Hand-over after the visit: fighting robot, 3 lb class

The customer runs live robot-fighting shows and builds and repairs its own machines. It wants a small radio-controlled combat robot with a vertical spinning blade, as a set of parts that its crew can assemble. Volume is three a year.

What they need:
- Class limit 1,361 g ready to fight, not counting the blade's safety lock.
- It travels in a tray 310 x 220 mm, with 150 mm of height for the blade in any position.
- The blade must throw an opponent of its own mass upward at 4 m/s. Count on 2,700 N at the blade. Tooth speed at least 100 m/s, running free at nominal voltage.
- The front must get under an opponent and shield the wheels. It takes rams of 400 N on one side.
- Driving speed at least 3.5 m/s, running free. It has to turn on the spot, and still drive after landing on its back.
- A bout lasts three minutes. Their logs give a mean draw of about 190 W.
- Their chargers take four-cell lithium packs, 14.8 V nominal. The pack comes out for charging.
- Arena rules: the blade is locked for handling; one switch cuts all power, and is reached from outside, clear of the blade, with the lock still in; a light shows that the robot is live; loss of radio signal stops every motor.
- Arenas are indoors, dry and dusty, with flat floors.
- Damaged parts are changed at the ringside with hand tools.

The maker is a general small-batch engineering shop. It has machining, sheet metal, welding and several kinds of printing in house or close by, and regular suppliers for castings, mouldings, gears, springs, heat treatment, coatings, circuit boards and catalogue parts.

# The design

Positions are in mm: x rearward from the front axle, y from the middle, z from the floor.

**1. What a hit asks for**

Throwing 1.36 kg at 4 m/s takes 5.4 N s, which is 2,700 N for 2 ms. The tooth rises at the front, so the recoil drives the robot into the floor. The other cases are a 400 N ram and the mass limit, which decides most arguments below.

**2. One tooth, on a fixed shaft**

At 16,650 rpm (277 turns a second) and 3.9 m/s of approach, one tooth can bite 3.9 / 277 = 14 mm deep. A two-tooth disc gets 7 mm and skates more easily, so the blade has one tooth and a counterweight.

Its sweep radius is 63.5 mm about an axis at z 66.5. That leaves 3 mm to the floor and a top at 130 mm. It is 10 mm wear steel of 450 HB.

The shaft stands still in two 6 mm aluminium uprights, which two cross ties hold together. The blade's screws sit on a 26 mm circle, and their holes come within 10.9 mm of the axis. A 608 ball bearing, 22 mm across, would break into them, so the hub runs on two HK0912 needle bearings, 13 mm across. One lies almost in the blade's plane and takes 2,700 x 21 / 22.2 = 2,550 N, against 6,300 N static.

The 9 mm shaft has a 4.2 mm bore. It sees 1,720 N x 17.2 mm / 68 mm³ = 435 MPa, which case-hardened 16MnCr5 carries, with a core yield of about 600 MPa. The left upright's bore sees 1,720 / (9 x 3.7) = 52 MPa.

**3. A belt that may slip**

A motor inside the hub would save the belt, but would take every hit in its magnets and bearings. The 35 mm outrunner therefore stands outboard of the right upright. It drives through a 10 mm wide HTD 3M belt from a 20-tooth pulley to a smooth drum.

- Speed: 2,100 rpm/V x 14.8 V / 1.867 = 16,650 rpm, or 111 m/s at the tooth.
- Torque: air drag of about 175 W needs 0.10 N m. The motor gives the blade 0.2 N m at 25 A and about 0.32 at the 40 A limit.
- Slip: at 60 N a side and a friction of 0.25, the drum holds 49 N x 16.25 mm = 0.8 N m at rest. Centrifugal pull lowers that to about 0.5 at speed, still above the drive.
- Motor shaft: 120 N x 15 mm / 12.2 mm³ = 147 MPa.

The motor's screws sit in slots of 1.2 mm each way. A snail cam sets the tension and backs the motor in a hit.

**4. Sending the recoil to the floor**

If the front wheels took 2,700 N, each 5 mm axle would see 1,350 N x 20.75 mm / 12.1 mm³ = 2,300 MPa and fold. So each upright has a skid that passes through the belly under the blade's axis and ends 1 mm above the floor. I estimate that the skids touch when each front tyre bears 400 N, or 685 MPa in its axle. The left skid then takes at most 1,720 N on 48 mm², 36 MPa. The tooth still clears the floor by 2 mm.

**5. Two motors, four wheels**

Four gearmotors would add two more at 49 g each, and break the class limit. Each side has one at the rear wheel. A 300 mm belt, 4 mm wide, takes the drive forward over 34-tooth pulleys printed into the wheel cores.

Wheels are 45 mm: 1,500 x 14.8 / 13.5 = 1,640 rpm, or 3.9 m/s. With a friction of 1, the tyres slip at 13.3 N x 22.5 mm / 2 = 0.15 N m a side, and each motor is good for 0.3. The gearbox's own bearings carry the rear wheel. Each front wheel has two 625 bearings on a shoulder screw.

The uprights rise into ears 121 mm high. On its back, the robot rests on these and the rear tyres, with its deck's rear edge 2 mm clear.

**6. A front that follows the floor**

Each wedge is 2 mm grade 5 titanium at 35 degrees, with a wing folded back at its outer end. In grade 2 the wing's tip would bend for good from an estimated 180 N; by yield strength grade 5 holds 180 N x 828 / 275 = 540 N. A thicker wing would break the mass limit, and steel of that thickness would weigh 1.8 times as much.

A rigid mount would leave the toe's height to tolerances. Instead, each nylon mount rocks on a rib at z 9 against a 4 mm rubber cushion at z 30. One turn of the toe screw moves the toe by 0.5 x 53.8 / 21 = 1.3 mm. A 400 N ram at z 17 puts about 150 N on the cushion and 250 N on the rib.

The mounts also shield the tyres. One that ended at y 106 would leave 5 mm of the front tyre and 13.5 mm of the rear one open above the wedge. So each reaches y 120 and z 46, and a thin curtain closes the gap behind the wing's upper edge. A 400 N ram at the tip of that end bends it most at y 86, with about 400 N x 34 mm / 300 mm³ = 45 MPa. Sintered nylon breaks at about that stress, so there is no margin, and the section has to be thickened before release.

**7. A nylon tub between two plates**

A milled aluminium tub with the same walls would weigh 2.7 times as much. PA12 walls of 2.4 mm, closed by 1 mm 7075 plates above and below, make a stiff box. The top plate slides in from behind, because the weapon motor overhangs it.

**8. Power, leads and the switch**

A bout takes 190 W x 0.05 h = 9.5 Wh. A four-cell 850 mAh pack holds 12.6 Wh. It lies in foam between the gearmotors.

A power board stands across the tub, and every 14.8 V supply lead plugs into it. It carries the lamp, the screw switch and the fuses, which are not drawn. The key enters from the right at z 18, between the wheels and between the runs of the side belt. The weapon's 14 AWG leads go down outside the right upright, away from the blade. There is no fan: belly holes and rear slots let air past the gearmotors.

A 5 mm ball-lock pin goes through both uprights, 25 mm from the blade's axis, and through a 5.2 mm hole in the tooth's arm. The tooth then points to the rear, between the uprights. In the counterweight's window alone, the pin would let the blade rock by about 50 degrees. The hole takes 21.2 mm² x 25 mm = 530 mm³ from the tooth's side, and the outermost 0.3 mm of the window takes 13.5 mm² x 39 mm = 527 mm³ from the other, so the blade stays in balance.

**9. Making three a year**

- Sintered PA12, without moulds: tub, mounts, wheel cores. Hollows need openings for the powder; bearing seats are bored and axle holes drilled afterwards.
- Laser-cut sheet and plate: uprights, blade, plates, wedges, retainers, cam, cushions, foam. The uprights are then drilled, reamed and tapped, the blade's bore and pin hole are machined, and the wedges are bent, their inner edges hot, and ground.
- Turned: shaft (hardened and ground), hub pulley, rear hubs, ties, spacers, bronze washers.
- Rubber tyres are moulded round their cores, and keyed by slots.
- Circuit board in FR4: the power board, with its sockets, switch and lamp soldered on.
- Bought: motors, belts, bearings, motor pulley, controllers, receiver, pack, plugs, lock pin, screws.

**10. Assembly and service**

1. Set inserts and nuts in the tub; fit the bottom plate and the mounts.
2. Glue the thrust washers and the outer spacer into the uprights, join these by their ties, lower them in, and screw them from below.
3. Slide in the board; tape down and plug in the electronics.
4. Fit gearmotors, hubs and rear wheels. Hook each front wheel into its belt 8 mm behind its place, draw it forward, and insert the axle.
5. Mount the weapon motor at the front of its slots. Lower the rotor with the belt round its drum, hook the belt over the motor pulley, push the shaft through, fit the retainers and set the cam.
6. Fit the wedges and set their toes on a flat table.
7. Put in the pack and the deck. Eight screws free the pack again.

**11. Check against the brief**

- Mass: 1,358 g estimated, 3 g under the limit. To be weighed; there is no reserve for repairs or for thicker mounts, so grams have to come off elsewhere.
- Tray: met, 195 x 278 mm in 220 x 310, and 130 mm of 150 with the blade turning.
- Tooth speed: met, 111 against 100 m/s. Throw: to be tested, as is the load share of the skids.
- Ram: the wedge's flat over its mount is to be tested. The wing's tip meets it by estimate, with 540 N. The mount has to be tested with 400 N there, and on its own outer end, which by estimate has no margin at its tip and must first be thickened at y 86.
- Getting under an opponent: to be tested, with the toes 0.3 mm above the floor.
- Shielding the wheels: met from ahead. The mounts reach 0.5 mm further out than the rear tyres, 9 mm further than the front ones, and 1 mm higher than both.
- Driving speed: met, 3.9 against 3.5 m/s. Turning on the spot: met with the blade slow, by running the sides in opposite directions. At full speed the blade, with an estimated 280 kg mm² of inertia, lifts one side's wheels above 13.3 N x 0.1 m / (0.00028 kg m² x 1,743/s) = 2.7 rad/s, so the turning rate has to be limited and agreed with the customer.
- Driving on its back: to be tested. It lies on its rear tyres and ears, with the blade about 10 mm clear, and has to drag the ears along.
- Three minutes: not shown yet. A bout takes 9.5 Wh, and about 80% of the pack's 12.6 Wh, or 10.1, is usable. A full bout has to be run on a used pack before release. Motor heat is to be tested.
- Charger: met, with four cells. Switch and light: met in place; the board's tracks, not drawn yet, must put the switch ahead of the lamp and every load. Lock: open. It holds with the pin in the blade's round hole, where 0.2 mm of play at 25 mm lets it move by 0.5 degrees each way. But the pin also enters the window, which has to stay for the mass limit, and there the blade can rock by about 50 degrees, enough to cut a hand. It also goes in through the gap on either side of the tooth's arm, and there the blade can swing by about 80 degrees. The lock needs a part that lets the pin in only at the round hole. Until it has one, the crew must check each time that the tooth points to the rear and that the blade cannot rock. Signal loss: to be tested in a closed box.
- Ringside repair: met for bolted parts. Missed for pressed bearings, moulded tyres, glued washers and the soldered switch; carry a spare hub, wheels, uprights and power board, and ask the customer whether changing these whole will do.

Other weak spots: a hard landing on one wheel can bend an axle or gearbox shaft, and drop tests must decide whether these get thicker; the side belts are exposed between the wheels; the needle bearings have no seals against dust, and need them or a proven greasing interval; and skids 1 mm up will scrape on a floor with steps.

design.py (build123d, millimetres) builds the pieces and their assembly, and ends with product, the parts list, where each made piece names the folder of its shop programs. Its other words: bodies: what moves as one, the first standing still; joins: how the copies of a body hold; joints: a tree, each at 0 in the pose drawn; couples: gears, screws, belts and cables; rolls: how it runs on the floor; cables: drawn only; order: each copy with the way it comes from, and how far; show: about six seconds of the product at work; along: threaded on before the wire is fixed; beside: lies by the product; yearly: how many are made in a year; spec: the ratings, loads, sizes and flows of such a product; drives: what moves each axis; tools: tool points with their payload. Part 1 of 3:

FILE: design.py
"""A 3 lb combat robot: four belted wheels, two wedges and a belt-driven vertical spinner.
+x points to the rear, -y is the robot's left side, and the front axle is at x = 0."""
from math import acos, asin, atan2, cos, degrees, hypot, pi, radians, sin, tan

from build123d import *


LEFT, RIGHT = -1, 1
SIDES = (LEFT, RIGHT)
UP = (Align.CENTER, Align.CENTER, Align.MIN)
DOWN = (Align.CENTER, Align.CENTER, Align.MAX)
LEAD_IN = 0.3
PLAY = 0.3  # beside a printed face

# Fasteners, by thread size
PITCH = {3: 0.5, 4: 0.7, 5: 0.8}
CLEAR = {3: 3.4, 4: 4.5, 5: 5.5}
BUTTON_HEAD = {3: (5.7, 1.65, 2), 4: (7.6, 2.2, 2.5), 5: (9.5, 2.75, 3)}  # ISO 7380: diameter, height, key
COLLAR = (6.9, 0.7)  # of an M3 head, ISO 7380-2
CAP_HEAD = {3: (5.5, 3, 2.5)}  # ISO 4762
SUNK_HEAD = {4: (8.96, 2.5)}  # ISO 10642: diameter, key
NUT_AF, NUT_H = 7, 5  # ISO 10511 M4
INSERT_L = {3: 4, 4: 6}
INSERT_HOLE_DEPTH = 7
BOSS_D, BOSS_H = 8, 6

# Belts and pulleys, HTD 3M
BELT_PITCH = 3
PITCH_LINE = 0.38  # above the pulley's rim
BELT_BACK = 1.2
TOOTH_D, TOOTH_SINK = 1.7, 0.35
TOOTH_DEPTH = TOOTH_D / 2 + TOOTH_SINK
GROOVE_D, GROOVE_FLARE = 1.9, 0.27

# Wheels
WHEEL_D, WHEELBASE = 45, 99
AXLE_Z = WHEEL_D / 2
CORE_D = 39.4
FRONT_TYRE_Y, REAR_TYRE_Y = (90.5, 111), (91.5, 119.5)
FRONT_RIBS, REAR_RIBS = 26, 30
TREAD_TWIST, TREAD_DEPTH, TREAD_RIM = 12, 1.1, 1.5
TREAD_FLOOR, TREAD_MOUTH = 0.7, 1.8
KEYS, KEY_W, KEY_DEPTH = 10, 2.5, 0.6  # slots that key the cast tread
WHEEL_TEETH = 34
WHEEL_PULLEY_R = WHEEL_TEETH * BELT_PITCH / (2 * pi) - PITCH_LINE
CORE_Y, WHEEL_FLANGE_T, WHEEL_FLANGE_D = 83.5, 1, 34.4
DRIVE_BELT_Y, DRIVE_BELT_W = 85, 4
RIM_Y = 89.5
CORE_WALL = 1.8
FRONT_MOUTH = (27.5, 20.5, 5)  # diameter outside, diameter at its floor, depth
REAR_MOUTH = (29.5, 25, 7)
ESCAPE_D, ESCAPE_R = 4, 11.5  # powder escape holes

# Front axle: a shoulder screw and two 625 bearings
WHEEL_BEARING = (5, 8.5, 9.1, 16, 5)  # bore, inner ring, outer ring's bore, outside, width
WHEEL_SEAT_D = WHEEL_BEARING[3] - 0.08  # a 625 bearing pressed into nylon
AXLE_D, AXLE_SHOULDER, AXLE_THREAD, AXLE_HEAD = 5, 40, 8, (9, 4)
SPACER_D, SPACER_BORE, SPACER_L, SHIM_T = 8, AXLE_D + 0.1, 4.5, 0.5
SPACER_SEAT, SPACER_PLAY, SPACER_GUIDE_L = 1.5, 0.4, 2.5  # the tub seats one spacer and the core centres the other
AXLE_NUT_Y, AXLE_BOSS_D, AXLE_HOLE_D = 59, 12, 5.1
NUB_X, NUB_R, NUB_GAP = -2.9, 0.6, 6.8
AXLE_BOSS_Y = AXLE_NUT_Y - NUT_H - 1.8

# Gearmotor and rear hub
GEARBOX_D, GEARBOX_L, GEARMOTOR_L = 24, 24, 42
GEARBOX_PILOT_D, GEARBOX_SCREW_R = 8, 9
PILOT_HOLE_D, SADDLE_D, SADDLE_Y = GEARBOX_PILOT_D + 0.2, GEARBOX_D + 0.4, (58.5, 60.5)
VENT_X, VENT_Y, VENT_D, VENT_SLOT = (91, 99, 107), (43, 53), 6, (20, 5)  # air comes in through the belly and leaves at the rear
OUTPUT_D, OUTPUT_L, SHAFT_FLAT = 6, 23, 0.5
OUTPUT_COLLAR, OUTPUT_FLAT_L = (7.6, 0.8), 4.4  # the hub stops on the collar, and its set screw stands between the flat's two ends
MOTOR_PLATE_W, MOTOR_PLATE_T = 32, 2
MOTOR_PLATE_HOLES = [(u, v) for u in (-12, 12) for v in (-13.5, 10.3)]
REAR_HUB_Y, REAR_HUB_D, REAR_HUB_T = 82.5, 22, 8
REAR_SPIGOT_D, REAR_SPIGOT_L, REAR_SCREW_R, REAR_NOSE_D = 10, 4, 8, 9

# Tub and plates
BELLY_Z, BOTTOM_T, DECK_Z, DECK_T = 3.5, 1, 38, 1
TUB_Z0, TUB_Z1 = BELLY_Z + BOTTOM_T, DECK_Z - DECK_T
MOUNT_BACK, CUSHION_GAP = -21.5, 3.3
TUB_FRONT, TUB_REAR, TUB_Y = MOUNT_BACK + CUSHION_GAP, 115, 80
REAR_BEVEL, REAR_RIM = 2.5, (4.5, 4)  # on its ears and rear tyres, the robot's rear edge is 2 clear of the floor
WAIST_X, WAIST_Y = (14, 80), 63
WAIST_STEP_X, WAIST_STEP = 54.5, 2.5
TUB_FACET, DECK_CORNER_R, LEDGE, LEDGE_R = 3, 3.5, (4.5, 6), 6
WALL, RIB = 2.4, 1.6
WELL_X, BELT_NOTCH = 54, (63, 8)
CHEEK_X, CHEEK_Y, CHEEK_Z = (-32, 10), (15, 24), 14
WELL_FLOOR = (52, 20)  # the belly is open under the blade, up to this x and y
END_WALL_T = 6
DECK_SCREWS = [(x, s * y) for s in SIDES for x, y in ((-9.5, 71), (5, 71), (85, 59.5), (109, 11.5))]
BELLY_SCREWS = [(x, s * y) for s in SIDES for x, y in ((-13, 58), (9, 75), (85, 59.5), (109, 11.5))]

# Uprights, as (x, z)
UPRIGHT_Y, UPRIGHT_T = 22, 6
UPRIGHT_OUT = UPRIGHT_Y + UPRIGHT_T
WELL_Y = UPRIGHT_OUT + PLAY
BLADE_AXIS, NOSE_R = (-10, 66.5), 12
EAR_TIP, EAR_R, EAR_ROOT = (38.7, 117.5), 3, (15.5, 72)
LOCK_HOLE, LOCK_D, LOCK_BOSS_R = (15, 66), 5.2, 5.5
LOCK_PIN, LOCK_GRIP, LOCK_PIN_AT = (5, 66), (9, 12), (100, 130)
REAR_LEG = ((15.5, 63), (40.5, DECK_Z))
EAR_WINDOW = ((26, 103), (-2.5, 79), (7.3, 70.5))
LEG_WINDOW, LEG_WINDOW_R = ((-6.5, 54), (1.5, 60.5)), 5
FOOT_WINDOW = ((40, 24.5), (40, 21), (28, 21), (27, 19.5), (19, 19.5), (16, 13), (7, 13), (4, 19.5), (-6.5, 19.5))  # its lower half
FOOT_X = (MOUNT_BACK + WALL + PLAY, WELL_X - PLAY)
SILL_T = 3  # the ledge of the tub that each upright stands on
FOOT_Z = TUB_Z0 + SILL_T
FOOT_HEEL = 2  # the chamfer that clears the deck's corner
FOOT_SCREWS, FOOT_TAP = (0, 23, 46), 7.5
SKID_X, SKID_Z, SKID_RAMP = (-17, -5), 1, 2  # under the blade's axis and through the belly: it takes a hit to the floor
TIES, TIE_D, TIE_TAP = ((36.5, 13.5), (47, 25)), 7, 9
MOTOR_AXIS, LOBE_R, LOBE_HOLE_D = (40.5, 60), 18.5, 9
LOBE_VENT_D, LOBE_WINDOW = 6, ((30.5, 42.5), (46.5, 42.5), (46.5, 28.5))
MOTOR_SCREW_R, MOTOR_TRAVEL = 12.5, 1.2  # the 25 x 25 cross of 35 mm outrunners, in slots that give so much each way
CAM_R, CAM_RISE, CAM_ANGLE = 5.5, 1.5, 195  # a snail cam pushes the motor back along its slots, and backs it on a hit
RETAINER_T, RETAINER_R, RETAINER_END_R, RETAINER_SPAN, RETAINER_TILT = 2, 8.3, 4.4, 18, 12

# Blade, about its axis
BLADE_Y, BLADE_T = -2, 10
SWEEP_R, TOOTH_ANGLES = 63.5, (211, 220)
WEIGHT_R, WEIGHT_ANGLES = 48, (-15, 102)
BLADE_THROAT = ((-4, 34), (-6, 22))
BLADE_HOOK = ((-32, -16), (-42, -26))
BLADE_HEEL = ((-39, -43.5), (-29, -39.5))
BLADE_BACK = ((-9, -24), (12, -13), (17.5, -6.5), (31, -4))  # balances the blade
BLADE_WINDOW, WINDOW_ANGLES, WINDOW_R, WINDOW_CORNER_R = ((31, 5), (0, 20)), (25, 78), 41.8, 4
LOCK_ANGLE = 230  # of the lock pin's hole, in the tooth's arm; the window's radius balances it
HUB_SCREW_R, HUB_SCREWS, HUB_SCREW_START = 13, 6, 15
HUB_SCREW_HOLE = 4.2

# Weapon hub, shaft and motor
WEAPON_BEARING, NEEDLE_PLAY = (9, 13, 12), 0.02  # HK0912 needle bearing, 6.3 kN static: bore, outside, width
SHAFT_D, SHAFT_TAP, SHAFT_LEAD_IN = WEAPON_BEARING[0], 7, 0.8
RACE_D, SHAFT_FIT = SHAFT_D - 0.01, 0.02  # g6, as the needles' raceway; f6 for the other shafts
SHAFT_L, TIE_L = 2 * UPRIGHT_OUT, 2 * UPRIGHT_Y  # the retainers seat on the shaft's ends, so its screws cannot pinch the hub
WEAPON_SEAT_D, WEAPON_SEAT_L, HUB_BORE = WEAPON_BEARING[1] - 0.03, WEAPON_BEARING[2] + LEAD_IN, 11.5  # R7, for an HK0912 in aluminium
WASHER_D, WASHER_T, END_FLOAT = 16, 1.5, 0.2
HUB_D, HUB_END_Y = 32.5, UPRIGHT_Y - WASHER_T - END_FLOAT
HUB_L = HUB_END_Y - BLADE_Y
BLADE_BORE = 19
HUB_PILOT_D, HUB_PILOT_L = BLADE_BORE - SHAFT_FIT, BLADE_T + 2.5  # it ends beyond the heads of the blade's screws
HUB_BOLT_D, HUB_BOLT_T, HUB_NECK_D, HUB_NECK_W = 34, 6, 19, 4
HUB_FLANGE_D, HUB_FLANGE_T = 37, 1
HUB_POCKET, HUB_RELIEF_D = (18, 29, 10), 5  # inner and outer diameter, depth; holes between the screws
SLEEVE_D, SLEEVE_BORE = 15, SHAFT_D + 0.1
SOCKET_D, SOCKET_DEPTH, SPIGOT_D, SPIGOT_L = 12, 1.5, 11.95, 1.3  # these keep washers and spacer in line while the shaft is out
OUTER_SPACER_L = UPRIGHT_Y + BLADE_Y - HUB_PILOT_L - END_FLOAT - WASHER_T
WEAPON_BELT_Y, WEAPON_BELT_W, WEAPON_BELT_TEETH = 8, 10, 63
MOTOR_D, MOTOR_BASE_T, MOTOR_L = 35, 4.5, 30
MOTOR_SHAFT_D, MOTOR_SHAFT_L, MOTOR_FLAT_L, MOTOR_COLLAR = 5, 27, 8, (8, 1)
MOTOR_TEETH = 20
MOTOR_PULLEY_R = MOTOR_TEETH * BELT_PITCH / (2 * pi) - PITCH_LINE
PULLEY_Y, PULLEY_FLANGE_D, PULLEY_FLANGE_T, PULLEY_TRACK, PULLEY_BOSS = 19.5, 22, 1, 11, (14, 6)
PULLEY_W = PULLEY_TRACK + 2 * PULLEY_FLANGE_T
PULLEY_SCREW_Z, PULLEY_SPACER_L = PULLEY_W + PULLEY_BOSS[1] / 2, UPRIGHT_OUT - PULLEY_Y
BELT_SPAN = hypot(MOTOR_AXIS[0] - BLADE_AXIS[0], MOTOR_AXIS[1] - BLADE_AXIS[1])
BELT_TILT = degrees(atan2(MOTOR_AXIS[1] - BLADE_AXIS[1], MOTOR_AXIS[0] - BLADE_AXIS[0]))

# Wedges: s runs up the slope from the toe of the upper face
WEDGE_T, WEDGE_L, WEDGE_SLOPE = 2, 49, 35
WEDGE_TOE, WEDGE_LAND = (-72, 0.55), 0.3
WEDGE_FLAT_Y = (32, 107)
LIP_ANGLE, LIP_R, LIP_L = 45, 4, 5.5  # the inner edge, turned down hot
CORNER_Y, CORNER_R = 39, 20  # where the toe starts to curve into the inner edge
WING_ANGLE, WING_R = 40, 10
WING_EDGE = ((46.3, 8), (42.3, 15.5), (32.5, 32.5))  # s, and distance from the bend
WEDGE_SCREW_Y, WEDGE_SCREW_PITCH, WEDGE_ROWS = 58, 20, (28.5, 38)
WEDGE_SCREWS = [(WEDGE_ROWS[abs(k) % 2], WEDGE_SCREW_Y + k * WEDGE_SCREW_PITCH / 2) for k in range(-2, 3)]
WEDGE_HEAD_D, WEDGE_HOLE_D = 8.4, 5.6  # ISO 14581 M4

# Wedge mounts
MOUNT_Y = (24.5, 30.5, 86, 98, 120)  # toe, crest, body, shoulder, tip
MOUNT_FACE = ((-30.6, 42), (-33.5, 55.5))  # hollow and crest of the scooped face, as (x, z)
MOUNT_CREST_T, MOUNT_BACK_Z = 1.2, 45
MOUNT_END = ((120, 46), (98, 48.2), (75, 56))  # the outer end's upper edge, above the tyres, as (y, z)
MOUNT_CURTAIN = (-27.3, 20)  # front and lower edge of the curtain behind the wing, as (x, z)
MOUNT_SEAT_S, MOUNT_STEP, MOUNT_SHOULDER_Z = (8, 49.5), 1.3, (24, 31)
MOUNT_CHIN = ((-46, TUB_Z0), (-57, 2.2))  # where its underside drops toward the toe, as (x, z)
MOUNT_WALL, MOUNT_SKIN, MOUNT_BOSS_D, MOUNT_BOSS_L, INSERT_SINK = 2.4, 1.6, 9.5, 7.5, 0.4  # the skin lies under the wedge
# Each mount rocks on a rib, which two bolts hold to the tub, against a rubber cushion. The toe screw limits it: one turn, with a key
# from inside the tub and the wedge on, lifts the toe by 1.3. The toe gives from about 100 N
ROCKER_Z, ROCKER_Y, ROCKER_W = 9, (32, 78), (8, 3)  # width at its root and at its crest
MOUNT_SCREW_Y, MOUNT_PAD_T, KEY_HOLE_D, NUT_WALL, NUT_BOX = (48, 68), 3, 8, 4, (10.5, 11, 10.5)
TOE_SCREW = (VENT_Y[1], 30)  # as (y, z); a long driver starts it through a rear vent
CUSHION = (28, 10, 4)
CHEEK_GAP = 1
TYRE_ROOM = 2.5

# Electrics
VOLTS = 14.8
BATTERY, BATTERY_X = (32, 60, 28), 86.75
PAD_T, PAD_ROOM = 3, 2.25  # the foam is squeezed by a quarter
PAD_SINK = (PAD_T - PAD_ROOM) / 2
PAD_W, PAD_L, END_PAD_L = 19, 54, 16
BAY_RIB_Z = 26
BAY_X0 = BATTERY_X - BATTERY[0] / 2 - PAD_ROOM
BAY_Y = BATTERY[1] / 2 + PAD_ROOM
# The power board stands across the tub, and every lead plugs into its front. On it, u runs to the left and v up
BOARD, BOARD_Z, BOARD_CORNER_R, GUIDE = (119.6, 26, 1.6), 18, 0.6, 1.6
BOARD_X = BAY_X0 - RIB - PLAY  # its solder side
BOARD_FACE = BOARD_X - BOARD[2]
HORN_W, HORN_V, LAMP_STEP = 4, TUB_Z1 - 0.2 - BOARD_Z, (-49, 16.5)  # the deck holds the board down by its horns
XT60, XT30, PH2 = (15.6, 8.2, 8, 7.5), (10.2, 5.2, 6, 5.5), (5.9, 4.5, 2, 4.5)  # length, width, body, nose
SOCKET_L = {XT60: 16, XT30: 10, PH2: 6}
SOCKET_PINS = {XT60: (7.2, 4.5), XT30: (5, 1.8), PH2: (2, 0.75)}  # pitch, hole
SOCKETS = {"battery": (XT60, 37.5, -3.6, -1), "weapon": (XT60, -45, 5, 1), "left": (XT30, 46.5, 7, 1), "right": (XT30, -36, 7, 1),
           "regulator": (PH2, 53.5, 2, 1)}  # kind, u, v, and the way to its plus pin along v
SWITCH, SWITCH_U, SWITCH_PINS, SWITCH_EARS = (12.7, 12.7, 6.35), -54.6, (6, 2.15), ((-3.8, -3.8), (-3.8, 3.8))
SWITCH_KEY_X, SWITCH_HOLE_D = 2, 7  # the key comes from the right, between the wheels and under the deck, far from the blade
LAMP_U, LAMP_D, LAMP_LEG, LAMP_PINS, LAMP_HOLE_D = -52.6, 3, (2.9, 0.5, 4), (2.54, 0.9), 4
LAMP_PIN_V = LAMP_STEP[1] - 2.5  # its legs are bent into the board
WEAPON_ESC, WEAPON_ESC_AT, WEAPON_SOCKET = (34, 17, 6.5), (19, 39.5), (3.5, -4, 9)
DRIVE_ESC, DRIVE_ESC_AT, DRIVE_SOCKET = (20, 12, 5), (81, 44.7), (0, 0, 9.5)
MR30, MR60 = (11.5, 5.2, 6, 4.5), (20.5, 8.5, 8, 7.5)  # length, width, body, nose
MR30_PINS, MR60_PINS, PLUG_WALL, PLUG_GRIP = 3.5, 6, 0.8, 0.02
RECEIVER, RECEIVER_AT = (26, 17, 6), (7, -40.5)
SERVO_PLUG, SERVO_PITCH, SERVO_X, SERVO_SINK = (7.8, 2.5, 14), 3.5, 7, 3
REGULATOR, REGULATOR_AT = (24, 5, 11), (28, -55)
LEAD_NOTCH_X, LEAD_NOTCH_Z, LEAD_GAP_Y = (13.5, 36), 27, 32


# ---------------------------------------------------------------- places

def polar(r, angle):
    return (r * cos(radians(angle)), r * sin(radians(angle)))


def outward(side, x, y, z):
    """A place on that side with its Z pointing away from the middle and its Y up."""
    return Location(Plane((x, side * y, z), x_dir=(-side, 0, 0), z_dir=(0, side, 0)))


def inward(side, x, y, z):
    return outward(-side, x, -y, z)


def under(x, y, z):
    return Location((x, y, z), (180, 0, 0))


def forward(x, y, z):
    return Location((x, y, z), (0, -90, 0))


def rearward(x, y, z):
    return Location((x, y, z), (0, 90, 0))


def slope(s, n=0):
    """(x, z) at s up the wedge and n above its upper face."""
    along, across = polar(s, WEDGE_SLOPE), polar(n, WEDGE_SLOPE + 90)
    return (WEDGE_TOE[0] + along[0] + across[0], WEDGE_TOE[1] + along[1] + across[1])


def on_slope(s, y, n=0):
    x, z = slope(s, n)
    return Location((x, y, z), (0, -WEDGE_SLOPE, 0))


def tangent(centre, r, other, other_r):
    """Ends of the tangent on the left of the way from one circle to the other."""
    dx, dy = other[0] - centre[0], other[1] - centre[1]
    angle = degrees(atan2(dy, dx) + acos((r - other_r) / hypot(dx, dy)))
    return [(c[0] + polar(radius, angle)[0], c[1] + polar(radius, angle)[1]) for c, radius in ((centre, r), (other, other_r))]


def both_sides(half):
    return [*half, *[(x, -y) for x, y in reversed(half)]]


def polygon(*points):
    """The face inside the points, looking up whichever way they run."""
    area = sum(a[0] * b[1] - a[1] * b[0] for a, b in zip(points, points[1:] + points[:1]))
    return Face(Wire.make_polygon(points if area > 0 else points[::-1]))


def rounded(points, radius):
    face = polygon(*points)
    return face.fillet_2d(radius, face.vertices())


def block(xs, ys, zs):
    return Solid.make_box(abs(xs[1] - xs[0]), abs(ys[1] - ys[0]), abs(zs[1] - zs[0]), Plane((min(xs), min(ys), min(zs))))


def turned(*profile):
    """The solid of revolution about Z of the (radius, z) points."""
    return Solid.revolve(Plane.XZ * polygon(*profile), 360, Axis.Z)


def near(shapes, points):
    return [v for v in shapes if any(hypot(v.X - x, v.Y - y) < 0.01 for x, y in points)]


RETAINER_HOLES = [polar(k * RETAINER_SPAN / 2, 90 - RETAINER_TILT) for k in (1, -1)]
TOOTH_TIP = polar(SWEEP_R, TOOTH_ANGLES[0])
HUB_HOLES, HUB_RELIEFS = ([polar(HUB_SCREW_R, HUB_SCREW_START + 360 * (k + shift) / HUB_SCREWS) for k in range(HUB_SCREWS)] for shift in (0, 0.5))
MOTOR_SCREWS = [polar(MOTOR_SCREW_R, 90 * k) for k in range(4)]
CAM_AT = tuple(a + b for a, b in zip(MOTOR_AXIS, polar(MOTOR_D / 2 + CAM_R, CAM_ANGLE)))
GEARBOX_HOLES = [polar(GEARBOX_SCREW_R, 90 * k) for k in range(4)]
REAR_HOLES = [polar(REAR_SCREW_R, 30 + 120 * k) for k in range(3)]
GEARBOX_Y = TUB_Y - MOTOR_PLATE_T
REAR_NOSE_L = REAR_HUB_Y - TUB_Y - OUTPUT_COLLAR[1]
WHEEL_BEARING_Y = [TUB_Y + SPACER_L, TUB_Y + 2 * SPACER_L + WHEEL_BEARING[4]]
SHIM_Y = WHEEL_BEARING_Y[1] + WHEEL_BEARING[4]
REAR_WEB_Y = (REAR_HUB_Y + REAR_HUB_T, REAR_HUB_Y + REAR_HUB_T + REAR_SPIGOT_L)
VENT_HOLES = [(x, s * y) for s in SIDES for x in VENT_X for y in VENT_Y]
FOOT_HOLES = [(x, s * (UPRIGHT_Y + UPRIGHT_T / 2)) for s in SIDES for x in FOOT_SCREWS]
SKID_SLOT = (SKID_X[1] - SKID_X[0] + 2 * PLAY, UPRIGHT_T + 2 * PLAY)
SKID_PLACES = [(sum(SKID_X) / 2, s * (UPRIGHT_Y + UPRIGHT_T / 2)) for s in SIDES]
SWITCH_AT = (BOARD_FACE - SWITCH[0] / 2, -SWITCH_U - SWITCH[2] / 2, BOARD_Z)  # the middle of its back
LAMP_AT = (BOARD_FACE - LAMP_LEG[1] / 2, -LAMP_U)
# Plus, then minus; for the switch, in and out
BOARD_PADS = {**{name: [(u, v + k * way * SOCKET_PINS[kind][0] / 2) for k in (1, -1)] for name, (kind, u, v, way) in SOCKETS.items()},
              "switch": [(SWITCH_U, k * SWITCH_PINS[0] / 2) for k in (-1, 1)],
              "lamp": [(LAMP_U + k * LAMP_PINS[0] / 2, LAMP_PIN_V) for k in (-1, 1)]}

DECK_INSERTS = [Location((x, y, TUB_Z1)) for x, y in DECK_SCREWS]
BELLY_INSERTS = [under(x, y, TUB_Z0) for x, y in BELLY_SCREWS]
PLATE_INSERTS = [outward(s, WHEELBASE, GEARBOX_Y, AXLE_Z) * Pos(u, v) for s in SIDES for u, v in MOTOR_PLATE_HOLES]
TOE_INSERTS = [rearward(MOUNT_BACK, s * TOE_SCREW[0], TOE_SCREW[1]) for s in SIDES]
MOUNT_BOLTS = [(s * y, ROCKER_Z) for s in SIDES for y in MOUNT_SCREW_Y]


# ---------------------------------------------------------------- chassis

def nut_slot(run):
    """A lock nut's pocket, and the slot that leads to it from that far along X."""
    with BuildSketch() as slot:
        RegularPolygon((NUT_AF + PLAY) / 2, 6, major_radius=False)
        with Locations((run / 2, 0)):
            Rectangle(abs(run), NUT_AF + PLAY)
    return slot.sketch


def make_tub():
    height = TUB_Z1 - TUB_Z0
    recess_y = WAIST_Y - WAIST_STEP
    corners = [(WAIST_X[0], TUB_Y), (WAIST_X[0], recess_y), (WAIST_X[1], WAIST_Y), (WAIST_X[1], TUB_Y)]
    half = [(WELL_X, WELL_Y), (TUB_FRONT, WELL_Y), (TUB_FRONT, TUB_Y), *corners[:2], (WAIST_STEP_X, recess_y),
            (WAIST_STEP_X + WAIST_STEP, WAIST_Y), *corners[2:], (TUB_REAR, TUB_Y)]
    board_y, board_z, inner_y = BOARD[0] / 2, BOARD_Z - BOARD[1] / 2, WAIST_Y - WALL + 1
    with BuildPart() as tub:
        with BuildSketch(Plane.XY.offset(TUB_Z0)) as plan:
            add(polygon(*both_sides(half)))
            chamfer(near(plan.vertices(), both_sides(corners)), TUB_FACET)
            offset(amount=-WALL, kind=Kind.INTERSECTION, mode=Mode.SUBTRACT)
        extrude(amount=height)
        for s in SIDES:
            # The wall that the upright backs is thinner
            add(block((TUB_FRONT + WALL, WELL_X + WALL), (s * (WELL_Y + RIB), s * (WELL_Y + WALL)), (TUB_Z0, TUB_Z1)), mode=Mode.SUBTRACT)
            # Cheek and sill that socket the upright's foot
            with BuildSketch(Plane.XZ.offset(-s * CHEEK_Y[0])):
                add(polygon((CHEEK_X[0], TUB_Z0), (CHEEK_X[1], TUB_Z0), (CHEEK_X[1] - CHEEK_Z + TUB_Z0, CHEEK_Z), (MOUNT_BACK, CHEEK_Z), (CHEEK_X[0], CHEEK_Z - 5)))
            extrude(amount=CHEEK_Y[1] - CHEEK_Y[0], dir=(0, s, 0))
            add(block((MOUNT_BACK, TUB_FRONT), (s * CHEEK_Y[0], s * (WELL_Y + WALL)), (TUB_Z0, CHEEK_Z)))
            add(block((FOOT_X[0] - PLAY, CHEEK_X[1]), (s * (UPRIGHT_Y - PLAY), s * WELL_Y), (TUB_Z0, CHEEK_Z)), mode=Mode.SUBTRACT)
            add(block((MOUNT_BACK, WELL_X), (s * (UPRIGHT_Y - PLAY), s * WELL_Y), (TUB_Z0, FOOT_Z)))
            # Front axle boss, the web and cross rib that carry it, and the pad for the deck screws
            with Locations(inward(s, 0, TUB_Y + SPACER_SEAT, AXLE_Z)):
                Cylinder(AXLE_BOSS_D / 2, TUB_Y + SPACER_SEAT - AXLE_BOSS_Y, align=UP)
            add(block((-RIB / 2, RIB / 2), (s * AXLE_NUT_Y, s * (TUB_Y - 1)), (TUB_Z0, TUB_Z1)))
            add(block((TUB_FRONT + 1, WAIST_X[0]), (s * AXLE_NUT_Y, s * (AXLE_NUT_Y + RIB)), (TUB_Z0, TUB_Z1)))
            add(block((DECK_SCREWS[0][0] - BOSS_D / 2, DECK_SCREWS[1][0] + BOSS_D / 2), (s * (abs(DECK_SCREWS[0][1]) - BOSS_D / 2), s * (TUB_Y - 2)), (TUB_Z1 - BOSS_H, TUB_Z1)))
            # End wall that carries the motor plate, and the saddle round the gearbox's inner end
            add(block((WAIST_X[1] + 1, TUB_REAR), (s * SADDLE_Y[0], s * SADDLE_Y[1]), (TUB_Z0, TUB_Z1)))
            add(block((WAIST_X[1] + 1, TUB_REAR), (s * (GEARBOX_Y - END_WALL_T), s * GEARBOX_Y), (TUB_Z0, TUB_Z1)))
            add(block((WHEELBASE - MOTOR_PLATE_W / 2 - PLAY, TUB_REAR), (s * GEARBOX_Y, s * TUB_Y), (TUB_Z0, TUB_Z1)), mode=Mode.SUBTRACT)
            # Webs to the bosses in the waist's corner, and the side of the battery bay
            for z in (TUB_Z0, TUB_Z1 - BOSS_H):
                add(block((WAIST_X[1] + 1, DECK_SCREWS[2][0] + 1), (s * (WAIST_Y - WALL - 1), s * (WAIST_Y + 4)), (z, z + BOSS_H)))
            add(block((BAY_X0 - RIB, TUB_REAR - 1), (s * BAY_Y, s * (BAY_Y + RIB)), (TUB_Z0, BAY_RIB_Z)))
            # Guide at the power board's end, and the rib that holds it when a plug is pulled
            add(block((BOARD_FACE - PLAY - GUIDE, BOARD_X + PLAY + GUIDE), (s * (board_y - GUIDE), s * inner_y), (TUB_Z0, TUB_Z1)))
            add(block((WELL_X + 1, BOARD_FACE - PLAY), (s * WELL_Y, s * (WELL_Y + RIB)), (TUB_Z0, BAY_RIB_Z)))
        add(block((BAY_X0 - RIB, BAY_X0), (-BAY_Y, BAY_Y), (TUB_Z0, BAY_RIB_Z)))
        add(block((BOARD_FACE - PLAY, BOARD_X + PLAY), (-board_y - PLAY, board_y + PLAY), (board_z, TUB_Z1)), mode=Mode.SUBTRACT)
        # The roof under the deck's belt notch, the rim under its rear edge, and the seat that backs the switch against its key
        add(block((WELL_X + 1, BELT_NOTCH[0] + 1), (BELT_NOTCH[1] - RIB, WELL_Y + RIB), (TUB_Z1 - RIB, TUB_Z1)))
        add(block((TUB_REAR - REAR_RIM[0], TUB_REAR), (-GEARBOX_Y, GEARBOX_Y), (TUB_Z1 - REAR_RIM[1], TUB_Z1)))
        seat_x, seat_y, seat_z = (BOARD_FACE - SWITCH[0], BOARD_FACE - GUIDE), SWITCH_AT[1] - PLAY, BOARD_Z - SWITCH[1] / 2 - PLAY
        add(block(seat_x, (seat_y - RIB, seat_y), (seat_z - RIB, BOARD_Z + RIB)))
        add(block(seat_x, (seat_y, recess_y), (seat_z - RIB, seat_z)))
        add(block((WAIST_STEP_X + WAIST_STEP, seat_x[1]), (seat_y, inner_y), (seat_z - RIB, seat_z)))
        with Locations(outward(RIGHT, SWITCH_AT[0] + SWITCH_KEY_X, WAIST_Y, BOARD_Z)):
            Cylinder(SWITCH_HOLE_D / 2, WAIST_STEP + WALL, align=DOWN, mode=Mode.SUBTRACT)
        # Screw bosses; the two at the rear run through and back the battery
        with Locations(*DECK_INSERTS, *BELLY_INSERTS):
            Cylinder(BOSS_D / 2, BOSS_H, align=DOWN)
        with Locations(*[(x, y, TUB_Z0) for x, y in DECK_SCREWS if abs(y) < BAY_Y]):
            Cylinder(BOSS_D / 2, height, align=UP)
            Box(BOSS_D / 2 + 1, BOSS_D - 2, height, align=(Align.MIN, Align.CENTER, Align.MIN))
        # The nuts of the mounts' bolts slide in from below, and the bottom plate shuts them in
        with Locations(*[(TUB_FRONT, y, TUB_Z0) for y, z in MOUNT_BOLTS]):
            Box(*NUT_BOX, align=(Align.MIN, Align.CENTER, Align.MIN))
        with BuildSketch(*[Plane(rearward(TUB_FRONT + NUT_WALL, y, z)) for y, z in MOUNT_BOLTS]):
            add(nut_slot(ROCKER_Z))
        extrude(amount=NUT_H + PLAY, mode=Mode.SUBTRACT)
        with Locations(*[rearward(TUB_FRONT, y, z) for y, z in MOUNT_BOLTS]):
            Cylinder(CLEAR[4] / 2, NUT_BOX[0], align=UP, mode=Mode.SUBTRACT)
        with Locations(*[place * Pos(Z=CUSHION_GAP) for place in TOE_INSERTS]):
            Cylinder(CLEAR[3] / 2, WALL, align=UP, mode=Mode.SUBTRACT)
        # Holes for the heat-set inserts, the foot screws and the skids
        with Locations(*DECK_INSERTS, *BELLY_INSERTS, *PLATE_INSERTS):
            Cylinder(2, INSERT_HOLE_DEPTH, align=DOWN, mode=Mode.SUBTRACT)
        with Locations(*[(x, y, FOOT_Z) for x, y in FOOT_HOLES]):
            Cylinder(CLEAR[3] / 2, SILL_T, align=DOWN, mode=Mode.SUBTRACT)
        with Locations(*[(x, y, FOOT_Z) for x, y in SKID_PLACES]):
            Box(*SKID_SLOT, SILL_T, align=DOWN, mode=Mode.SUBTRACT)
        for s in SIDES:
            with Locations(inward(s, 0, TUB_Y, AXLE_Z)):
                Cylinder(AXLE_HOLE_D / 2, TUB_Y - AXLE_BOSS_Y, align=UP, mode=Mode.SUBTRACT)
                Cylinder((SPACER_D + PLAY) / 2, SPACER_SEAT, align=DOWN, mode=Mode.SUBTRACT)
            # The axle's nut snaps in from the front past two nubs, and stays when the axle is drawn
            with BuildSketch(Plane(inward(s, 0, AXLE_NUT_Y, AXLE_Z))):
                add(nut_slot(-s * AXLE_BOSS_D))
                with Locations(*[(s * NUB_X, k * (NUB_GAP / 2 + NUB_R)) for k in (1, -1)]):
                    Circle(NUB_R, mode=Mode.SUBTRACT)
            extrude(amount=NUT_H + PLAY, mode=Mode.SUBTRACT)
            # Bore for the gearmotor, a way past it for its leads, and vents behind it
            with Locations(inward(s, WHEELBASE, GEARBOX_Y, AXLE_Z)):
                Cylinder(SADDLE_D / 2, GEARBOX_Y - SADDLE_Y[0], align=UP, mode=Mode.SUBTRACT)
            add(block((WHEELBASE - SADDLE_D / 2 - 2, WHEELBASE), (s * SADDLE_Y[0], s * GEARBOX_Y), (AXLE_Z + 1, AXLE_Z + 6)), mode=Mode.SUBTRACT)
            with BuildSketch(Plane.YZ.offset(TUB_REAR)), Locations(*[(s * y, AXLE_Z) for y in VENT_Y]):
                SlotOverall(*VENT_SLOT, rotation=90)
            extrude(amount=-WALL, mode=Mode.SUBTRACT)
        # Way for the weapon motor's leads, and the bevel of the rear edge
        add(block(LEAD_NOTCH_X, (WELL_Y, WELL_Y + WALL), (LEAD_NOTCH_Z, TUB_Z1)), mode=Mode.SUBTRACT)
        with BuildSketch(Plane.XZ):
            add(polygon((TUB_REAR - REAR_BEVEL, TUB_Z1), (TUB_REAR, TUB_Z1 - REAR_BEVEL), (TUB_REAR, TUB_Z1)))
        extrude(amount=TUB_Y, both=True, mode=Mode.SUBTRACT)
    return tub.part


def make_top_plate():
    waist = [(WAIST_X[0], TUB_Y), (WAIST_X[0], WAIST_Y + 0.5), (WAIST_X[1], WAIST_Y + 0.5), (WAIST_X[1], TUB_Y)]
    outer = both_sides([(TUB_FRONT, TUB_Y), *waist, (TUB_REAR - REAR_BEVEL, TUB_Y)])
    well = [(TUB_FRONT, -WELL_Y), (WELL_X, -WELL_Y), (WELL_X, BELT_NOTCH[1]), BELT_NOTCH, (BELT_NOTCH[0], WELL_Y + 1),
            (LEAD_NOTCH_X[1] + 6, WELL_Y + 1), (LEAD_NOTCH_X[1], LEAD_GAP_Y), (TUB_FRONT, LEAD_GAP_Y)]
    with BuildPart() as plate:
        with BuildSketch() as plan:
            add(polygon(*outer, *well))
            fillet(near(plan.vertices(), both_sides(waist)), DECK_CORNER_R)
            fillet(near(plan.vertices(), [outer[0], outer[5], outer[6], outer[-1]]), 1.5)
            fillet(near(plan.vertices(), well), 0.5)
            with Locations(*DECK_SCREWS):
                Circle(CLEAR[3] / 2, mode=Mode.SUBTRACT)
            with Locations(LAMP_AT):
                Circle(LAMP_HOLE_D / 2, mode=Mode.SUBTRACT)
        extrude(amount=DECK_T)
    return plate.part


def make_bottom_plate():
    ledge_x, ledge_y = WAIST_X[1] - LEDGE[0], WAIST_Y + LEDGE[1]
    waist = [(WAIST_X[0], TUB_Y), (WAIST_X[0], ledge_y), (ledge_x, ledge_y), (ledge_x, TUB_Y + 1)]
    rest = [WELL_FLOOR, (CHEEK_X[1], WELL_FLOOR[1]), (CHEEK_X[1], CHEEK_Y[0]), (CHEEK_X[0], CHEEK_Y[0]), (CHEEK_X[0], CHEEK_Y[1]), (MOUNT_BACK, CHEEK_Y[1]), (MOUNT_BACK, WELL_Y + WALL),
            (TUB_FRONT, WELL_Y + WALL), (TUB_FRONT, TUB_Y)]
    rear = (TUB_REAR, TUB_Y + 1)
    with BuildPart() as plate:
        with BuildSketch() as plan:
            add(polygon(*both_sides([*rest, *waist, rear])))
            fillet(near(plan.vertices(), both_sides(waist[2:3])), LEDGE_R)
            fillet(near(plan.vertices(), both_sides([*waist[:2], waist[3]])), DECK_CORNER_R)
            fillet(near(plan.vertices(), both_sides([*rest, rear])), 1.5)
            with Locations(*BELLY_SCREWS, *FOOT_HOLES):
                Circle(CLEAR[3] / 2, mode=Mode.SUBTRACT)
            with Locations(*VENT_HOLES):
                Circle(VENT_D / 2, mode=Mode.SUBTRACT)
            with Locations(*SKID_PLACES):
                RectangleRounded(*SKID_SLOT, 0.5, mode=Mode.SUBTRACT)
        extrude(amount=BOTTOM_T)
    return plate.part


def make_motor_plate():
    with BuildPart() as plate:
        with BuildSketch():
            with Locations((0, (TUB_Z0 + TUB_Z1) / 2 - AXLE_Z)):
                RectangleRounded(MOTOR_PLATE_W, TUB_Z1 - TUB_Z0 - 2 * PLAY, 2)
            Circle(PILOT_HOLE_D / 2, mode=Mode.SUBTRACT)
            with Locations(*GEARBOX_HOLES, *MOTOR_PLATE_HOLES):
                Circle(CLEAR[3] / 2, mode=Mode.SUBTRACT)
        extrude(amount=MOTOR_PLATE_T)
    return plate.part


def upright_outline(side):
    """The laser-cut outline, in (x, z); the right upright has the motor's lobe."""
    knee = (FOOT_X[0], CHEEK_Z + 2)
    with BuildSketch() as outline:
        add(polygon((FOOT_X[0], FOOT_Z), *tangent(knee, 0, BLADE_AXIS, NOSE_R), *tangent(BLADE_AXIS, NOSE_R, EAR_TIP, EAR_R),
                    *tangent(EAR_TIP, EAR_R, EAR_ROOT, 0), *REAR_LEG, (FOOT_X[1] - FOOT_HEEL, DECK_Z), (FOOT_X[1] - FOOT_HEEL, TUB_Z1 - PLAY),
                    (FOOT_X[1], TUB_Z1 - PLAY - FOOT_HEEL), (FOOT_X[1], FOOT_Z)))
        (toe, heel), ramp = SKID_X, SKID_Z + SKID_RAMP
        add(polygon((toe, FOOT_Z), (toe, ramp), (toe + SKID_RAMP, SKID_Z), (heel - SKID_RAMP, SKID_Z), (heel, ramp), (heel, FOOT_Z)))
        for centre, radius in ((BLADE_AXIS, NOSE_R), (EAR_TIP, EAR_R), (LOCK_HOLE, LOCK_BOSS_R)):
            with Locations(centre):
                Circle(radius)
        if side == RIGHT:
            with Locations(MOTOR_AXIS):
                Circle(LOBE_R)
            add(polygon(EAR_ROOT, (MOTOR_AXIS[0], EAR_ROOT[1]), *tangent(MOTOR_AXIS, LOBE_R, (FOOT_X[1] - FOOT_HEEL, DECK_Z), 0), *REAR_LEG[::-1]))
            with Locations(MOTOR_AXIS):
                SlotCenterToCenter(2 * MOTOR_TRAVEL, LOBE_HOLE_D, mode=Mode.SUBTRACT)
                with PolarLocations(MOTOR_SCREW_R, 4, 45):
                    Circle(LOBE_VENT_D / 2, mode=Mode.SUBTRACT)
            add(rounded(LOBE_WINDOW, 2), mode=Mode.SUBTRACT)
        add(rounded(EAR_WINDOW, 0.5), mode=Mode.SUBTRACT)
        window = polygon(*LEG_WINDOW, *FOOT_WINDOW)
        window = window.fillet_2d(LEG_WINDOW_R, near(window.vertices(), LEG_WINDOW))
        add(window.fillet_2d(1.5, near(window.vertices(), FOOT_WINDOW)), mode=Mode.SUBTRACT)
    return outline.sketch


def upright_holes(side):
    """Middles of the tapped holes, for the retainer and the cam, and of the motor's slots."""
    tapped = [(BLADE_AXIS[0] + u, BLADE_AXIS[1] + v) for u, v in RETAINER_HOLES] + [CAM_AT] * (side == RIGHT)
    return tapped, [(MOTOR_AXIS[0] + u, MOTOR_AXIS[1] + v) for u, v in MOTOR_SCREWS if side == RIGHT]


def upright(side):
    tapped, slots = upright_holes(side)
    face = lambda at, outer: Location((*at, UPRIGHT_T)) if outer == (side == LEFT) else under(*at, 0)
    with BuildPart() as plate:
        extrude(upright_outline(side), UPRIGHT_T, dir=(0, 0, 1))
        for places, d in (([BLADE_AXIS], SHAFT_D), ([LOCK_HOLE], LOCK_D), (tapped, 3)):
            with Locations(*places):
                Hole(d / 2)
        if slots:
            with BuildSketch(), Locations(*slots):
                SlotCenterToCenter(2 * MOTOR_TRAVEL, CLEAR[3])
            extrude(amount=UPRIGHT_T, mode=Mode.SUBTRACT)
        with Locations(*[face(at, outer=True) for at in TIES]):
            CounterSinkHole(CLEAR[4] / 2, SUNK_HEAD[4][0] / 2, counter_sink_angle=90)
        with Locations(face(BLADE_AXIS, outer=True)):
            CounterSinkHole(SHAFT_D / 2, SHAFT_D / 2 + LEAD_IN, counter_sink_angle=90)
        with Locations(face(BLADE_AXIS, outer=False)):
            Cylinder(SOCKET_D / 2, SOCKET_DEPTH, align=DOWN, mode=Mode.SUBTRACT)
        with Locations(*[Location((x, FOOT_Z, UPRIGHT_T / 2), (90, 0, 0)) for x in FOOT_SCREWS]):
            add(tapped_hole(3, FOOT_TAP), mode=Mode.SUBTRACT)
    return plate.part


def tapped_hole(d, depth):
    """A blind tapped hole down from z = 0: the thread, three pitches of drilled hole, and the drill's point."""
    core, end = (d - PITCH[d]) / 2, depth + 3 * PITCH[d]
    return turned((0, 0), (d / 2, 0), (d / 2, -depth), (core, -depth), (core, -end), (0, -end - 0.6 * core))


def make_left_upright():
    return upright(LEFT)


def make_right_upright():
    return upright(RIGHT)


def tapped_rod(d, length, thread, depth, edge):
    """Drilled through with the tap drill, and tapped at both ends."""
    with BuildPart() as rod:
        Cylinder(d / 2, length, align=UP)
        chamfer(rod.edges().filter_by(GeomType.CIRCLE), edge)
        with Locations(Location((0, 0, length)), under(0, 0, 0)):
            CounterBoreHole((thread - PITCH[thread]) / 2, thread / 2, depth, length / 2)
    return rod.part


def make_cross_tie():
    return tapped_rod(TIE_D, TIE_L, 4, TIE_TAP, LEAD_IN)


# ---------------------------------------------------------------- weapon

def blade_outline():
    horn, corner = (polar(WEIGHT_R, a) for a in WEIGHT_ANGLES)
    tip, relief = (polar(SWEEP_R, a) for a in TOOTH_ANGLES)
    with BuildSketch() as outline:
        with BuildLine():
            ThreePointArc(horn, polar(WEIGHT_R, sum(WEIGHT_ANGLES) / 2), corner)
            ThreePointArc(corner, *BLADE_THROAT)
            Line(BLADE_THROAT[1], BLADE_HOOK[0])
            ThreePointArc(*BLADE_HOOK, tip)
            ThreePointArc(tip, polar(SWEEP_R, sum(TOOTH_ANGLES) / 2), relief)
            ThreePointArc(relief, *BLADE_HEEL)
            ThreePointArc(BLADE_HEEL[1], *BLADE_BACK[:2])
            Line(*BLADE_BACK[1:3])
            ThreePointArc(*BLADE_BACK[2:], horn)
        make_face()
        fillet(near(outline.vertices(), [corner, horn]), 0.5)
        with BuildSketch(mode=Mode.SUBTRACT) as window:
            with BuildLine():
                rim = CenterArc((0, 0), WINDOW_R, WINDOW_ANGLES[0], WINDOW_ANGLES[1] - WINDOW_ANGLES[0])
                Polyline(rim @ 0, *BLADE_WINDOW, rim @ 1)
            make_face()
            fillet(window.vertices(), WINDOW_CORNER_R)
    return outline.sketch


def make_blade():
    with BuildPart() as blade:
        extrude(blade_outline(), BLADE_T, dir=(0, 0, 1))
        with Locations(under(0, 0, 0)):
            CounterSinkHole(BLADE_BORE / 2, BLADE_BORE / 2 + LEAD_IN, counter_sink_angle=90)
        with Locations(*HUB_HOLES):
            Hole(HUB_SCREW_HOLE / 2)
        with Locations(polar(hypot(LOCK_HOLE[0] - BLADE_AXIS[0], LOCK_HOLE[1] - BLADE_AXIS[1]), LOCK_ANGLE)):
            Hole(LOCK_D / 2)
    return blade.part


def make_hub_pulley():
    """Z runs from the face against the blade toward the right upright. The pilot goes through the blade and holds a bearing in its plane.
    The drum is smooth, so that the belt slips on a hit."""
    length, seat, pilot = HUB_L, WEAPON_SEAT_D / 2, HUB_PILOT_D / 2
    (boss, rim, depth), shoulders = HUB_POCKET, (WEAPON_SEAT_L - HUB_PILOT_L, HUB_L - WEAPON_SEAT_L)
    with BuildPart() as hub:
        with BuildSketch(Plane.XZ):
            add(polygon((seat, LEAD_IN - HUB_PILOT_L), (seat + LEAD_IN, -HUB_PILOT_L), (pilot - LEAD_IN, -HUB_PILOT_L), (pilot, LEAD_IN - HUB_PILOT_L), (pilot, 0),
                        (HUB_BOLT_D / 2, 0), (HUB_BOLT_D / 2, HUB_BOLT_T), (HUB_D / 2, HUB_BOLT_T),
                        (HUB_D / 2, length - HUB_FLANGE_T), (HUB_FLANGE_D / 2, length - HUB_FLANGE_T), (HUB_FLANGE_D / 2, length),
                        (seat + LEAD_IN, length), (seat, length - LEAD_IN), (seat, shoulders[1]), (HUB_BORE / 2, shoulders[1]),
                        (HUB_BORE / 2, shoulders[0]), (seat, shoulders[0])))
            with Locations((HUB_NECK_D / 2, HUB_BOLT_T)):
                Rectangle(HUB_D, HUB_NECK_W, align=Align.MIN, mode=Mode.SUBTRACT)
            with Locations((boss / 2, length - depth)):
                Rectangle((rim - boss) / 2, depth, align=Align.MIN, mode=Mode.SUBTRACT)
        revolve(axis=Axis.Z)
        with PolarLocations(HUB_SCREW_R, HUB_SCREWS, -HUB_SCREW_START):
            Cylinder(2, HUB_BOLT_T, align=UP, mode=Mode.SUBTRACT)
        with Locations(*[(u, -v) for u, v in HUB_RELIEFS]):
            Cylinder(HUB_RELIEF_D / 2, HUB_BOLT_T, align=UP, mode=Mode.SUBTRACT)
    return hub.part


def make_weapon_shaft():
    return tapped_rod(RACE_D, SHAFT_L, 5, SHAFT_TAP, SHAFT_LEAD_IN)


def make_retainer():
    ends = [(0, k * RETAINER_SPAN / 2) for k in (1, -1)]
    with BuildPart() as plate:
        with BuildSketch():
            Circle(RETAINER_R)
            with Locations(*ends):
                Circle(RETAINER_END_R)
            for end in ends:
                add(polygon(*tangent((0, 0), RETAINER_R, end, RETAINER_END_R), *tangent(end, RETAINER_END_R, (0, 0), RETAINER_R)))
            Circle(CLEAR[5] / 2, mode=Mode.SUBTRACT)
            with Locations(*ends):
                Circle(CLEAR[3] / 2, mode=Mode.SUBTRACT)
        extrude(amount=RETAINER_T)
    return plate.part


def ring(bore, d, length, edge=0):
    with BuildPart() as part:
        Cylinder(d / 2, length, align=UP)
        if edge:
            chamfer(part.edges().filter_by(GeomType.CIRCLE), edge)
        Hole(bore / 2)
    return part.part


def make_outer_spacer():
    """Its spigot sits in the left upright, and its socket takes the spigot of a thrust washer."""
    with BuildPart() as spacer:
        Cylinder(SLEEVE_D / 2, OUTER_SPACER_L, align=UP)
        Cylinder(SPIGOT_D / 2, SPIGOT_L, align=DOWN)
        chamfer([spacer.edges().filter_by(GeomType.CIRCLE).sort_by(Axis.Z)[k] for k in (0, -1)], LEAD_IN)
        with Locations((0, 0, OUTER_SPACER_L)):
            CounterBoreHole(SLEEVE_BORE / 2, SOCKET_D / 2, SOCKET_DEPTH)
    return spacer.part

def make_thrust_washer():
    """The hub runs against its face; its spigot points to -Z."""
    with BuildPart() as washer:
        Cylinder(WASHER_D / 2, WASHER_T, align=UP)
        chamfer(washer.edges().sort_by(Axis.Z)[-1], LEAD_IN)
        Cylinder(SPIGOT_D / 2, SPIGOT_L, align=DOWN)
        with Locations((0, 0, WASHER_T)):
            CounterSinkHole(SLEEVE_BORE / 2, SLEEVE_BORE / 2 + LEAD_IN, counter_sink_angle=90)
    return washer.part


def make_pulley_spacer():
    return ring(SPACER_BORE, SPACER_D, PULLEY_SPACER_L, LEAD_IN)


def make_belt_cam():
    """Two half circles, which rise by 10 degrees at most and so lock themselves. +X meets the motor; a screwdriver turns it by its step."""
    low, high = CAM_R - CAM_RISE, CAM_R + CAM_RISE
    with BuildPart() as cam:
        with BuildSketch():
            with BuildLine():
                CenterArc((CAM_RISE / 2, 0), (low + CAM_R) / 2, 180, 180)
                CenterArc((-CAM_RISE / 2, 0), (CAM_R + high) / 2, 0, 180)
                Line((-high, 0), (-low, 0))
            make_face()
            Circle(CLEAR[3] / 2, mode=Mode.SUBTRACT)
        extrude(amount=RETAINER_T)
    return cam.part


# ---------------------------------------------------------------- wedges

def bend_end(y, way, angle, radius):
    """The plane of the upper face beyond a bend that starts at y: X up the slope, Y along the section toward +y."""
    outer = radius + WEDGE_T
    origin = (0, y + way * outer * sin(radians(angle)), -outer * (1 - cos(radians(angle))))
    return Plane(origin, x_dir=(1, 0, 0), z_dir=(0, way * sin(radians(angle)), cos(radians(angle))))


def make_right_wedge():
    """X runs up the slope, and the upper face lies in z = 0."""
    lip, wing = bend_end(WEDGE_FLAT_Y[0], -1, LIP_ANGLE, LIP_R), bend_end(WEDGE_FLAT_Y[1], 1, WING_ANGLE, WING_R)
    reach = WING_EDGE[-1][1]
    yz = lambda plane, u, n: tuple(plane.from_local_coords((0, u, n)))[1:]
    with BuildPart() as wedge:
        with BuildSketch(Plane.YZ):
            with BuildLine():
                for n in (0, -WEDGE_T):
                    flat = Line((WEDGE_FLAT_Y[0], n), (WEDGE_FLAT_Y[1], n))
                    TangentArc(flat @ 0, yz(lip, 0, n), tangent=(-1, 0))
                    TangentArc(flat @ 1, yz(wing, 0, n), tangent=(1, 0))
                Polyline(yz(lip, 0, 0), yz(lip, -LIP_L, 0), yz(lip, -LIP_L, -WEDGE_T), yz(lip, 0, -WEDGE_T))
                Polyline(yz(wing, 0, 0), yz(wing, reach, 0), yz(wing, reach, -WEDGE_T), yz(wing, 0, -WEDGE_T))
            make_face()
        extrude(amount=WEDGE_L, dir=(1, 0, 0))
        # The wing's raked upper edge
        with BuildSketch(wing):
            with BuildLine():
                ThreePointArc((WEDGE_L, 0), *WING_EDGE[:2])
                Polyline(*WING_EDGE[1:], (WEDGE_L + 1, reach), (WEDGE_L + 1, 0), (WEDGE_L, 0))
            make_face()
        extrude(amount=WEDGE_T + 1, both=True, mode=Mode.SUBTRACT)
        # The rounded inner corner
        with BuildSketch():
            add(polygon((0, 0), (CORNER_R, 0), (CORNER_R, CORNER_Y), (0, CORNER_Y)))
            with Locations((CORNER_R, CORNER_Y)):
                Circle(CORNER_R, mode=Mode.SUBTRACT)
        extrude(amount=WING_R, both=True, mode=Mode.SUBTRACT)
        # The edge is ground level with the floor
        split(bisect_by=Plane((0, 0, -WEDGE_LAND), z_dir=(sin(radians(WEDGE_SLOPE)), 0, cos(radians(WEDGE_SLOPE)))))
        with Locations(*WEDGE_SCREWS):
            CounterSinkHole(WEDGE_HOLE_D / 2, WEDGE_HEAD_D / 2, counter_sink_angle=90)
    return wedge.part


def make_left_wedge():
    with BuildPart() as wedge:
        add(make_right_wedge())
        mirror(about=Plane.XZ, mode=Mode.REPLACE)
    return wedge.part


def make_right_mount():
    toe_y, crest_y, body_y, shoulder_y, tip_y = MOUNT_Y
    toe, seat, step = slope(MOUNT_SEAT_S[0], -WEDGE_T), slope(MOUNT_SEAT_S[1], -WEDGE_T), slope(MOUNT_SEAT_S[1], MOUNT_STEP)
    hollow, crest = MOUNT_FACE
    skin = -WEDGE_T - MOUNT_SKIN
    with BuildPart() as mount:
        with BuildSketch(Plane.XZ.offset(-toe_y)):
            with BuildLine():
                Polyline(crest, (crest[0] + MOUNT_CREST_T, crest[1]), (MOUNT_BACK, MOUNT_BACK_Z), (MOUNT_BACK, TUB_Z0), *MOUNT_CHIN, (toe[0], MOUNT_CHIN[1][1]), toe, seat, step)
                ThreePointArc(step, hollow, crest)
            make_face()
        extrude(amount=tip_y - toe_y, dir=(0, 1, 0))
        # Its shape from the front
        with BuildSketch(Plane.YZ):
            with BuildLine():
                Polyline(MOUNT_END[2], (crest_y, MOUNT_END[2][1]), (crest_y, CHEEK_Z + 6), (toe_y, CHEEK_Z), (toe_y, 0), (body_y, 0), (body_y, MOUNT_SHOULDER_Z[0]),
                         (shoulder_y, MOUNT_SHOULDER_Z[0]), (shoulder_y, MOUNT_SHOULDER_Z[1]), (tip_y, MOUNT_SHOULDER_Z[1]), MOUNT_END[0])
                ThreePointArc(*MOUNT_END)
            make_face()
        extrude(amount=WEDGE_TOE[0], dir=(1, 0, 0), mode=Mode.INTERSECT)
        # The curtain hides the tyres between the wing's upper edge and the outer end
        add(block((MOUNT_CURTAIN[0], MOUNT_BACK), (shoulder_y, tip_y), (MOUNT_CURTAIN[1], MOUNT_SHOULDER_Z[1] + 1)))
        # Room for the wedge's turned-down edge, for the tub's cheek and for the tyre
        with BuildSketch(Plane(on_slope(0, 0) * Location(Plane.YZ))):
            add(polygon((WEDGE_FLAT_Y[0] + 0.5 + WEDGE_T, 0), (toe_y - 1, 0), (toe_y - 1, toe_y - 1.5 - WEDGE_FLAT_Y[0] - WEDGE_T)))
        extrude(amount=MOUNT_SEAT_S[1], mode=Mode.SUBTRACT)
        add(block((MOUNT_BACK - CHEEK_GAP, MOUNT_BACK), (toe_y, WELL_Y + WALL + PLAY), (0, CHEEK_Z + 6)), mode=Mode.SUBTRACT)
        with Locations(outward(RIGHT, 0, CORE_Y, AXLE_Z)):
            Cylinder(WHEEL_D / 2 + TYRE_ROOM, tip_y - CORE_Y, align=UP, mode=Mode.SUBTRACT)
        # Hollow from below, in two cells
        back = MOUNT_BACK - MOUNT_WALL
        mouth = slope(-slope(0, skin)[1] / sin(radians(WEDGE_SLOPE)), skin)
        for y0, y1 in ((WEDGE_FLAT_Y[0] + 1.5, WEDGE_SCREW_Y - RIB / 2), (WEDGE_SCREW_Y + RIB / 2, CORE_Y - MOUNT_WALL)):
            with BuildSketch(Plane.XZ.offset(-y0)):
                add(polygon(mouth, (back, 0), (back, MOUNT_BACK_Z - 1), (hollow[0] + MOUNT_WALL, MOUNT_BACK_Z + 3), (hollow[0] + MOUNT_WALL, slope(MOUNT_SEAT_S[1] + 1, skin)[1]), slope(MOUNT_SEAT_S[1] - 2, skin)))
            extrude(amount=y1 - y0, dir=(0, 1, 0), mode=Mode.SUBTRACT)
        with Locations(*[on_slope(s, y, -WEDGE_T) for s, y in WEDGE_SCREWS]):
            Cylinder(MOUNT_BOSS_D / 2, MOUNT_BOSS_L, align=DOWN)
            Cylinder(2.5, MOUNT_BOSS_L, align=DOWN, mode=Mode.SUBTRACT)
        # The rocker and its bolts, which go in before the wedge
        with BuildSketch(Plane.XZ.offset(-ROCKER_Y[0])), Locations((0, ROCKER_Z)):
            add(polygon(*both_sides([(MOUNT_BACK, ROCKER_W[0] / 2), (TUB_FRONT, ROCKER_W[1] / 2)])))
        extrude(amount=ROCKER_Y[1] - ROCKER_Y[0], dir=(0, 1, 0))
        for y in MOUNT_SCREW_Y:
            add(block((MOUNT_BACK - MOUNT_PAD_T, back), (y - NUT_BOX[1] / 2, y + NUT_BOX[1] / 2), (TUB_Z0, TUB_Z0 + NUT_BOX[2])))
        with Locations(*[forward(MOUNT_BACK - MOUNT_PAD_T, y, ROCKER_Z) for y in MOUNT_SCREW_Y]):
            Cylinder(KEY_HOLE_D / 2, WEDGE_L, align=UP, mode=Mode.SUBTRACT)
            Cylinder(CLEAR[4] / 2, MOUNT_PAD_T + CUSHION_GAP, align=DOWN, mode=Mode.SUBTRACT)
        # Boss for the toe screw's insert
        with Locations(TOE_INSERTS[-1]):
            Cylinder(BOSS_D / 2, INSERT_HOLE_DEPTH, align=DOWN)
            Cylinder(2, BOSS_H, align=DOWN, mode=Mode.SUBTRACT)
    return mount.part


def make_left_mount():
    with BuildPart() as mount:
        add(make_right_mount())
        mirror(about=Plane.XZ, mode=Mode.REPLACE)
    return mount.part


def make_cushion():
    with BuildPart() as cushion:
        with BuildSketch():
            RectangleRounded(CUSHION[1], CUSHION[0], 2)
            Circle(CLEAR[3] / 2, mode=Mode.SUBTRACT)
        extrude(amount=CUSHION[2])
    return cushion.part


# ---------------------------------------------------------------- wheels: Z is the distance from the robot's middle

def toothed(radius, teeth, start):
    """The section of an HTD 3M pulley, with grooves that open outward."""
    with BuildSketch() as section:
        Circle(radius)
        with PolarLocations(radius - TOOTH_SINK, teeth, start):
            Circle(GROOVE_D / 2, mode=Mode.SUBTRACT)
            add(polygon(*both_sides([(0, GROOVE_D / 2), (1, GROOVE_D / 2 + GROOVE_FLARE)])), mode=Mode.SUBTRACT)
    return section.sketch
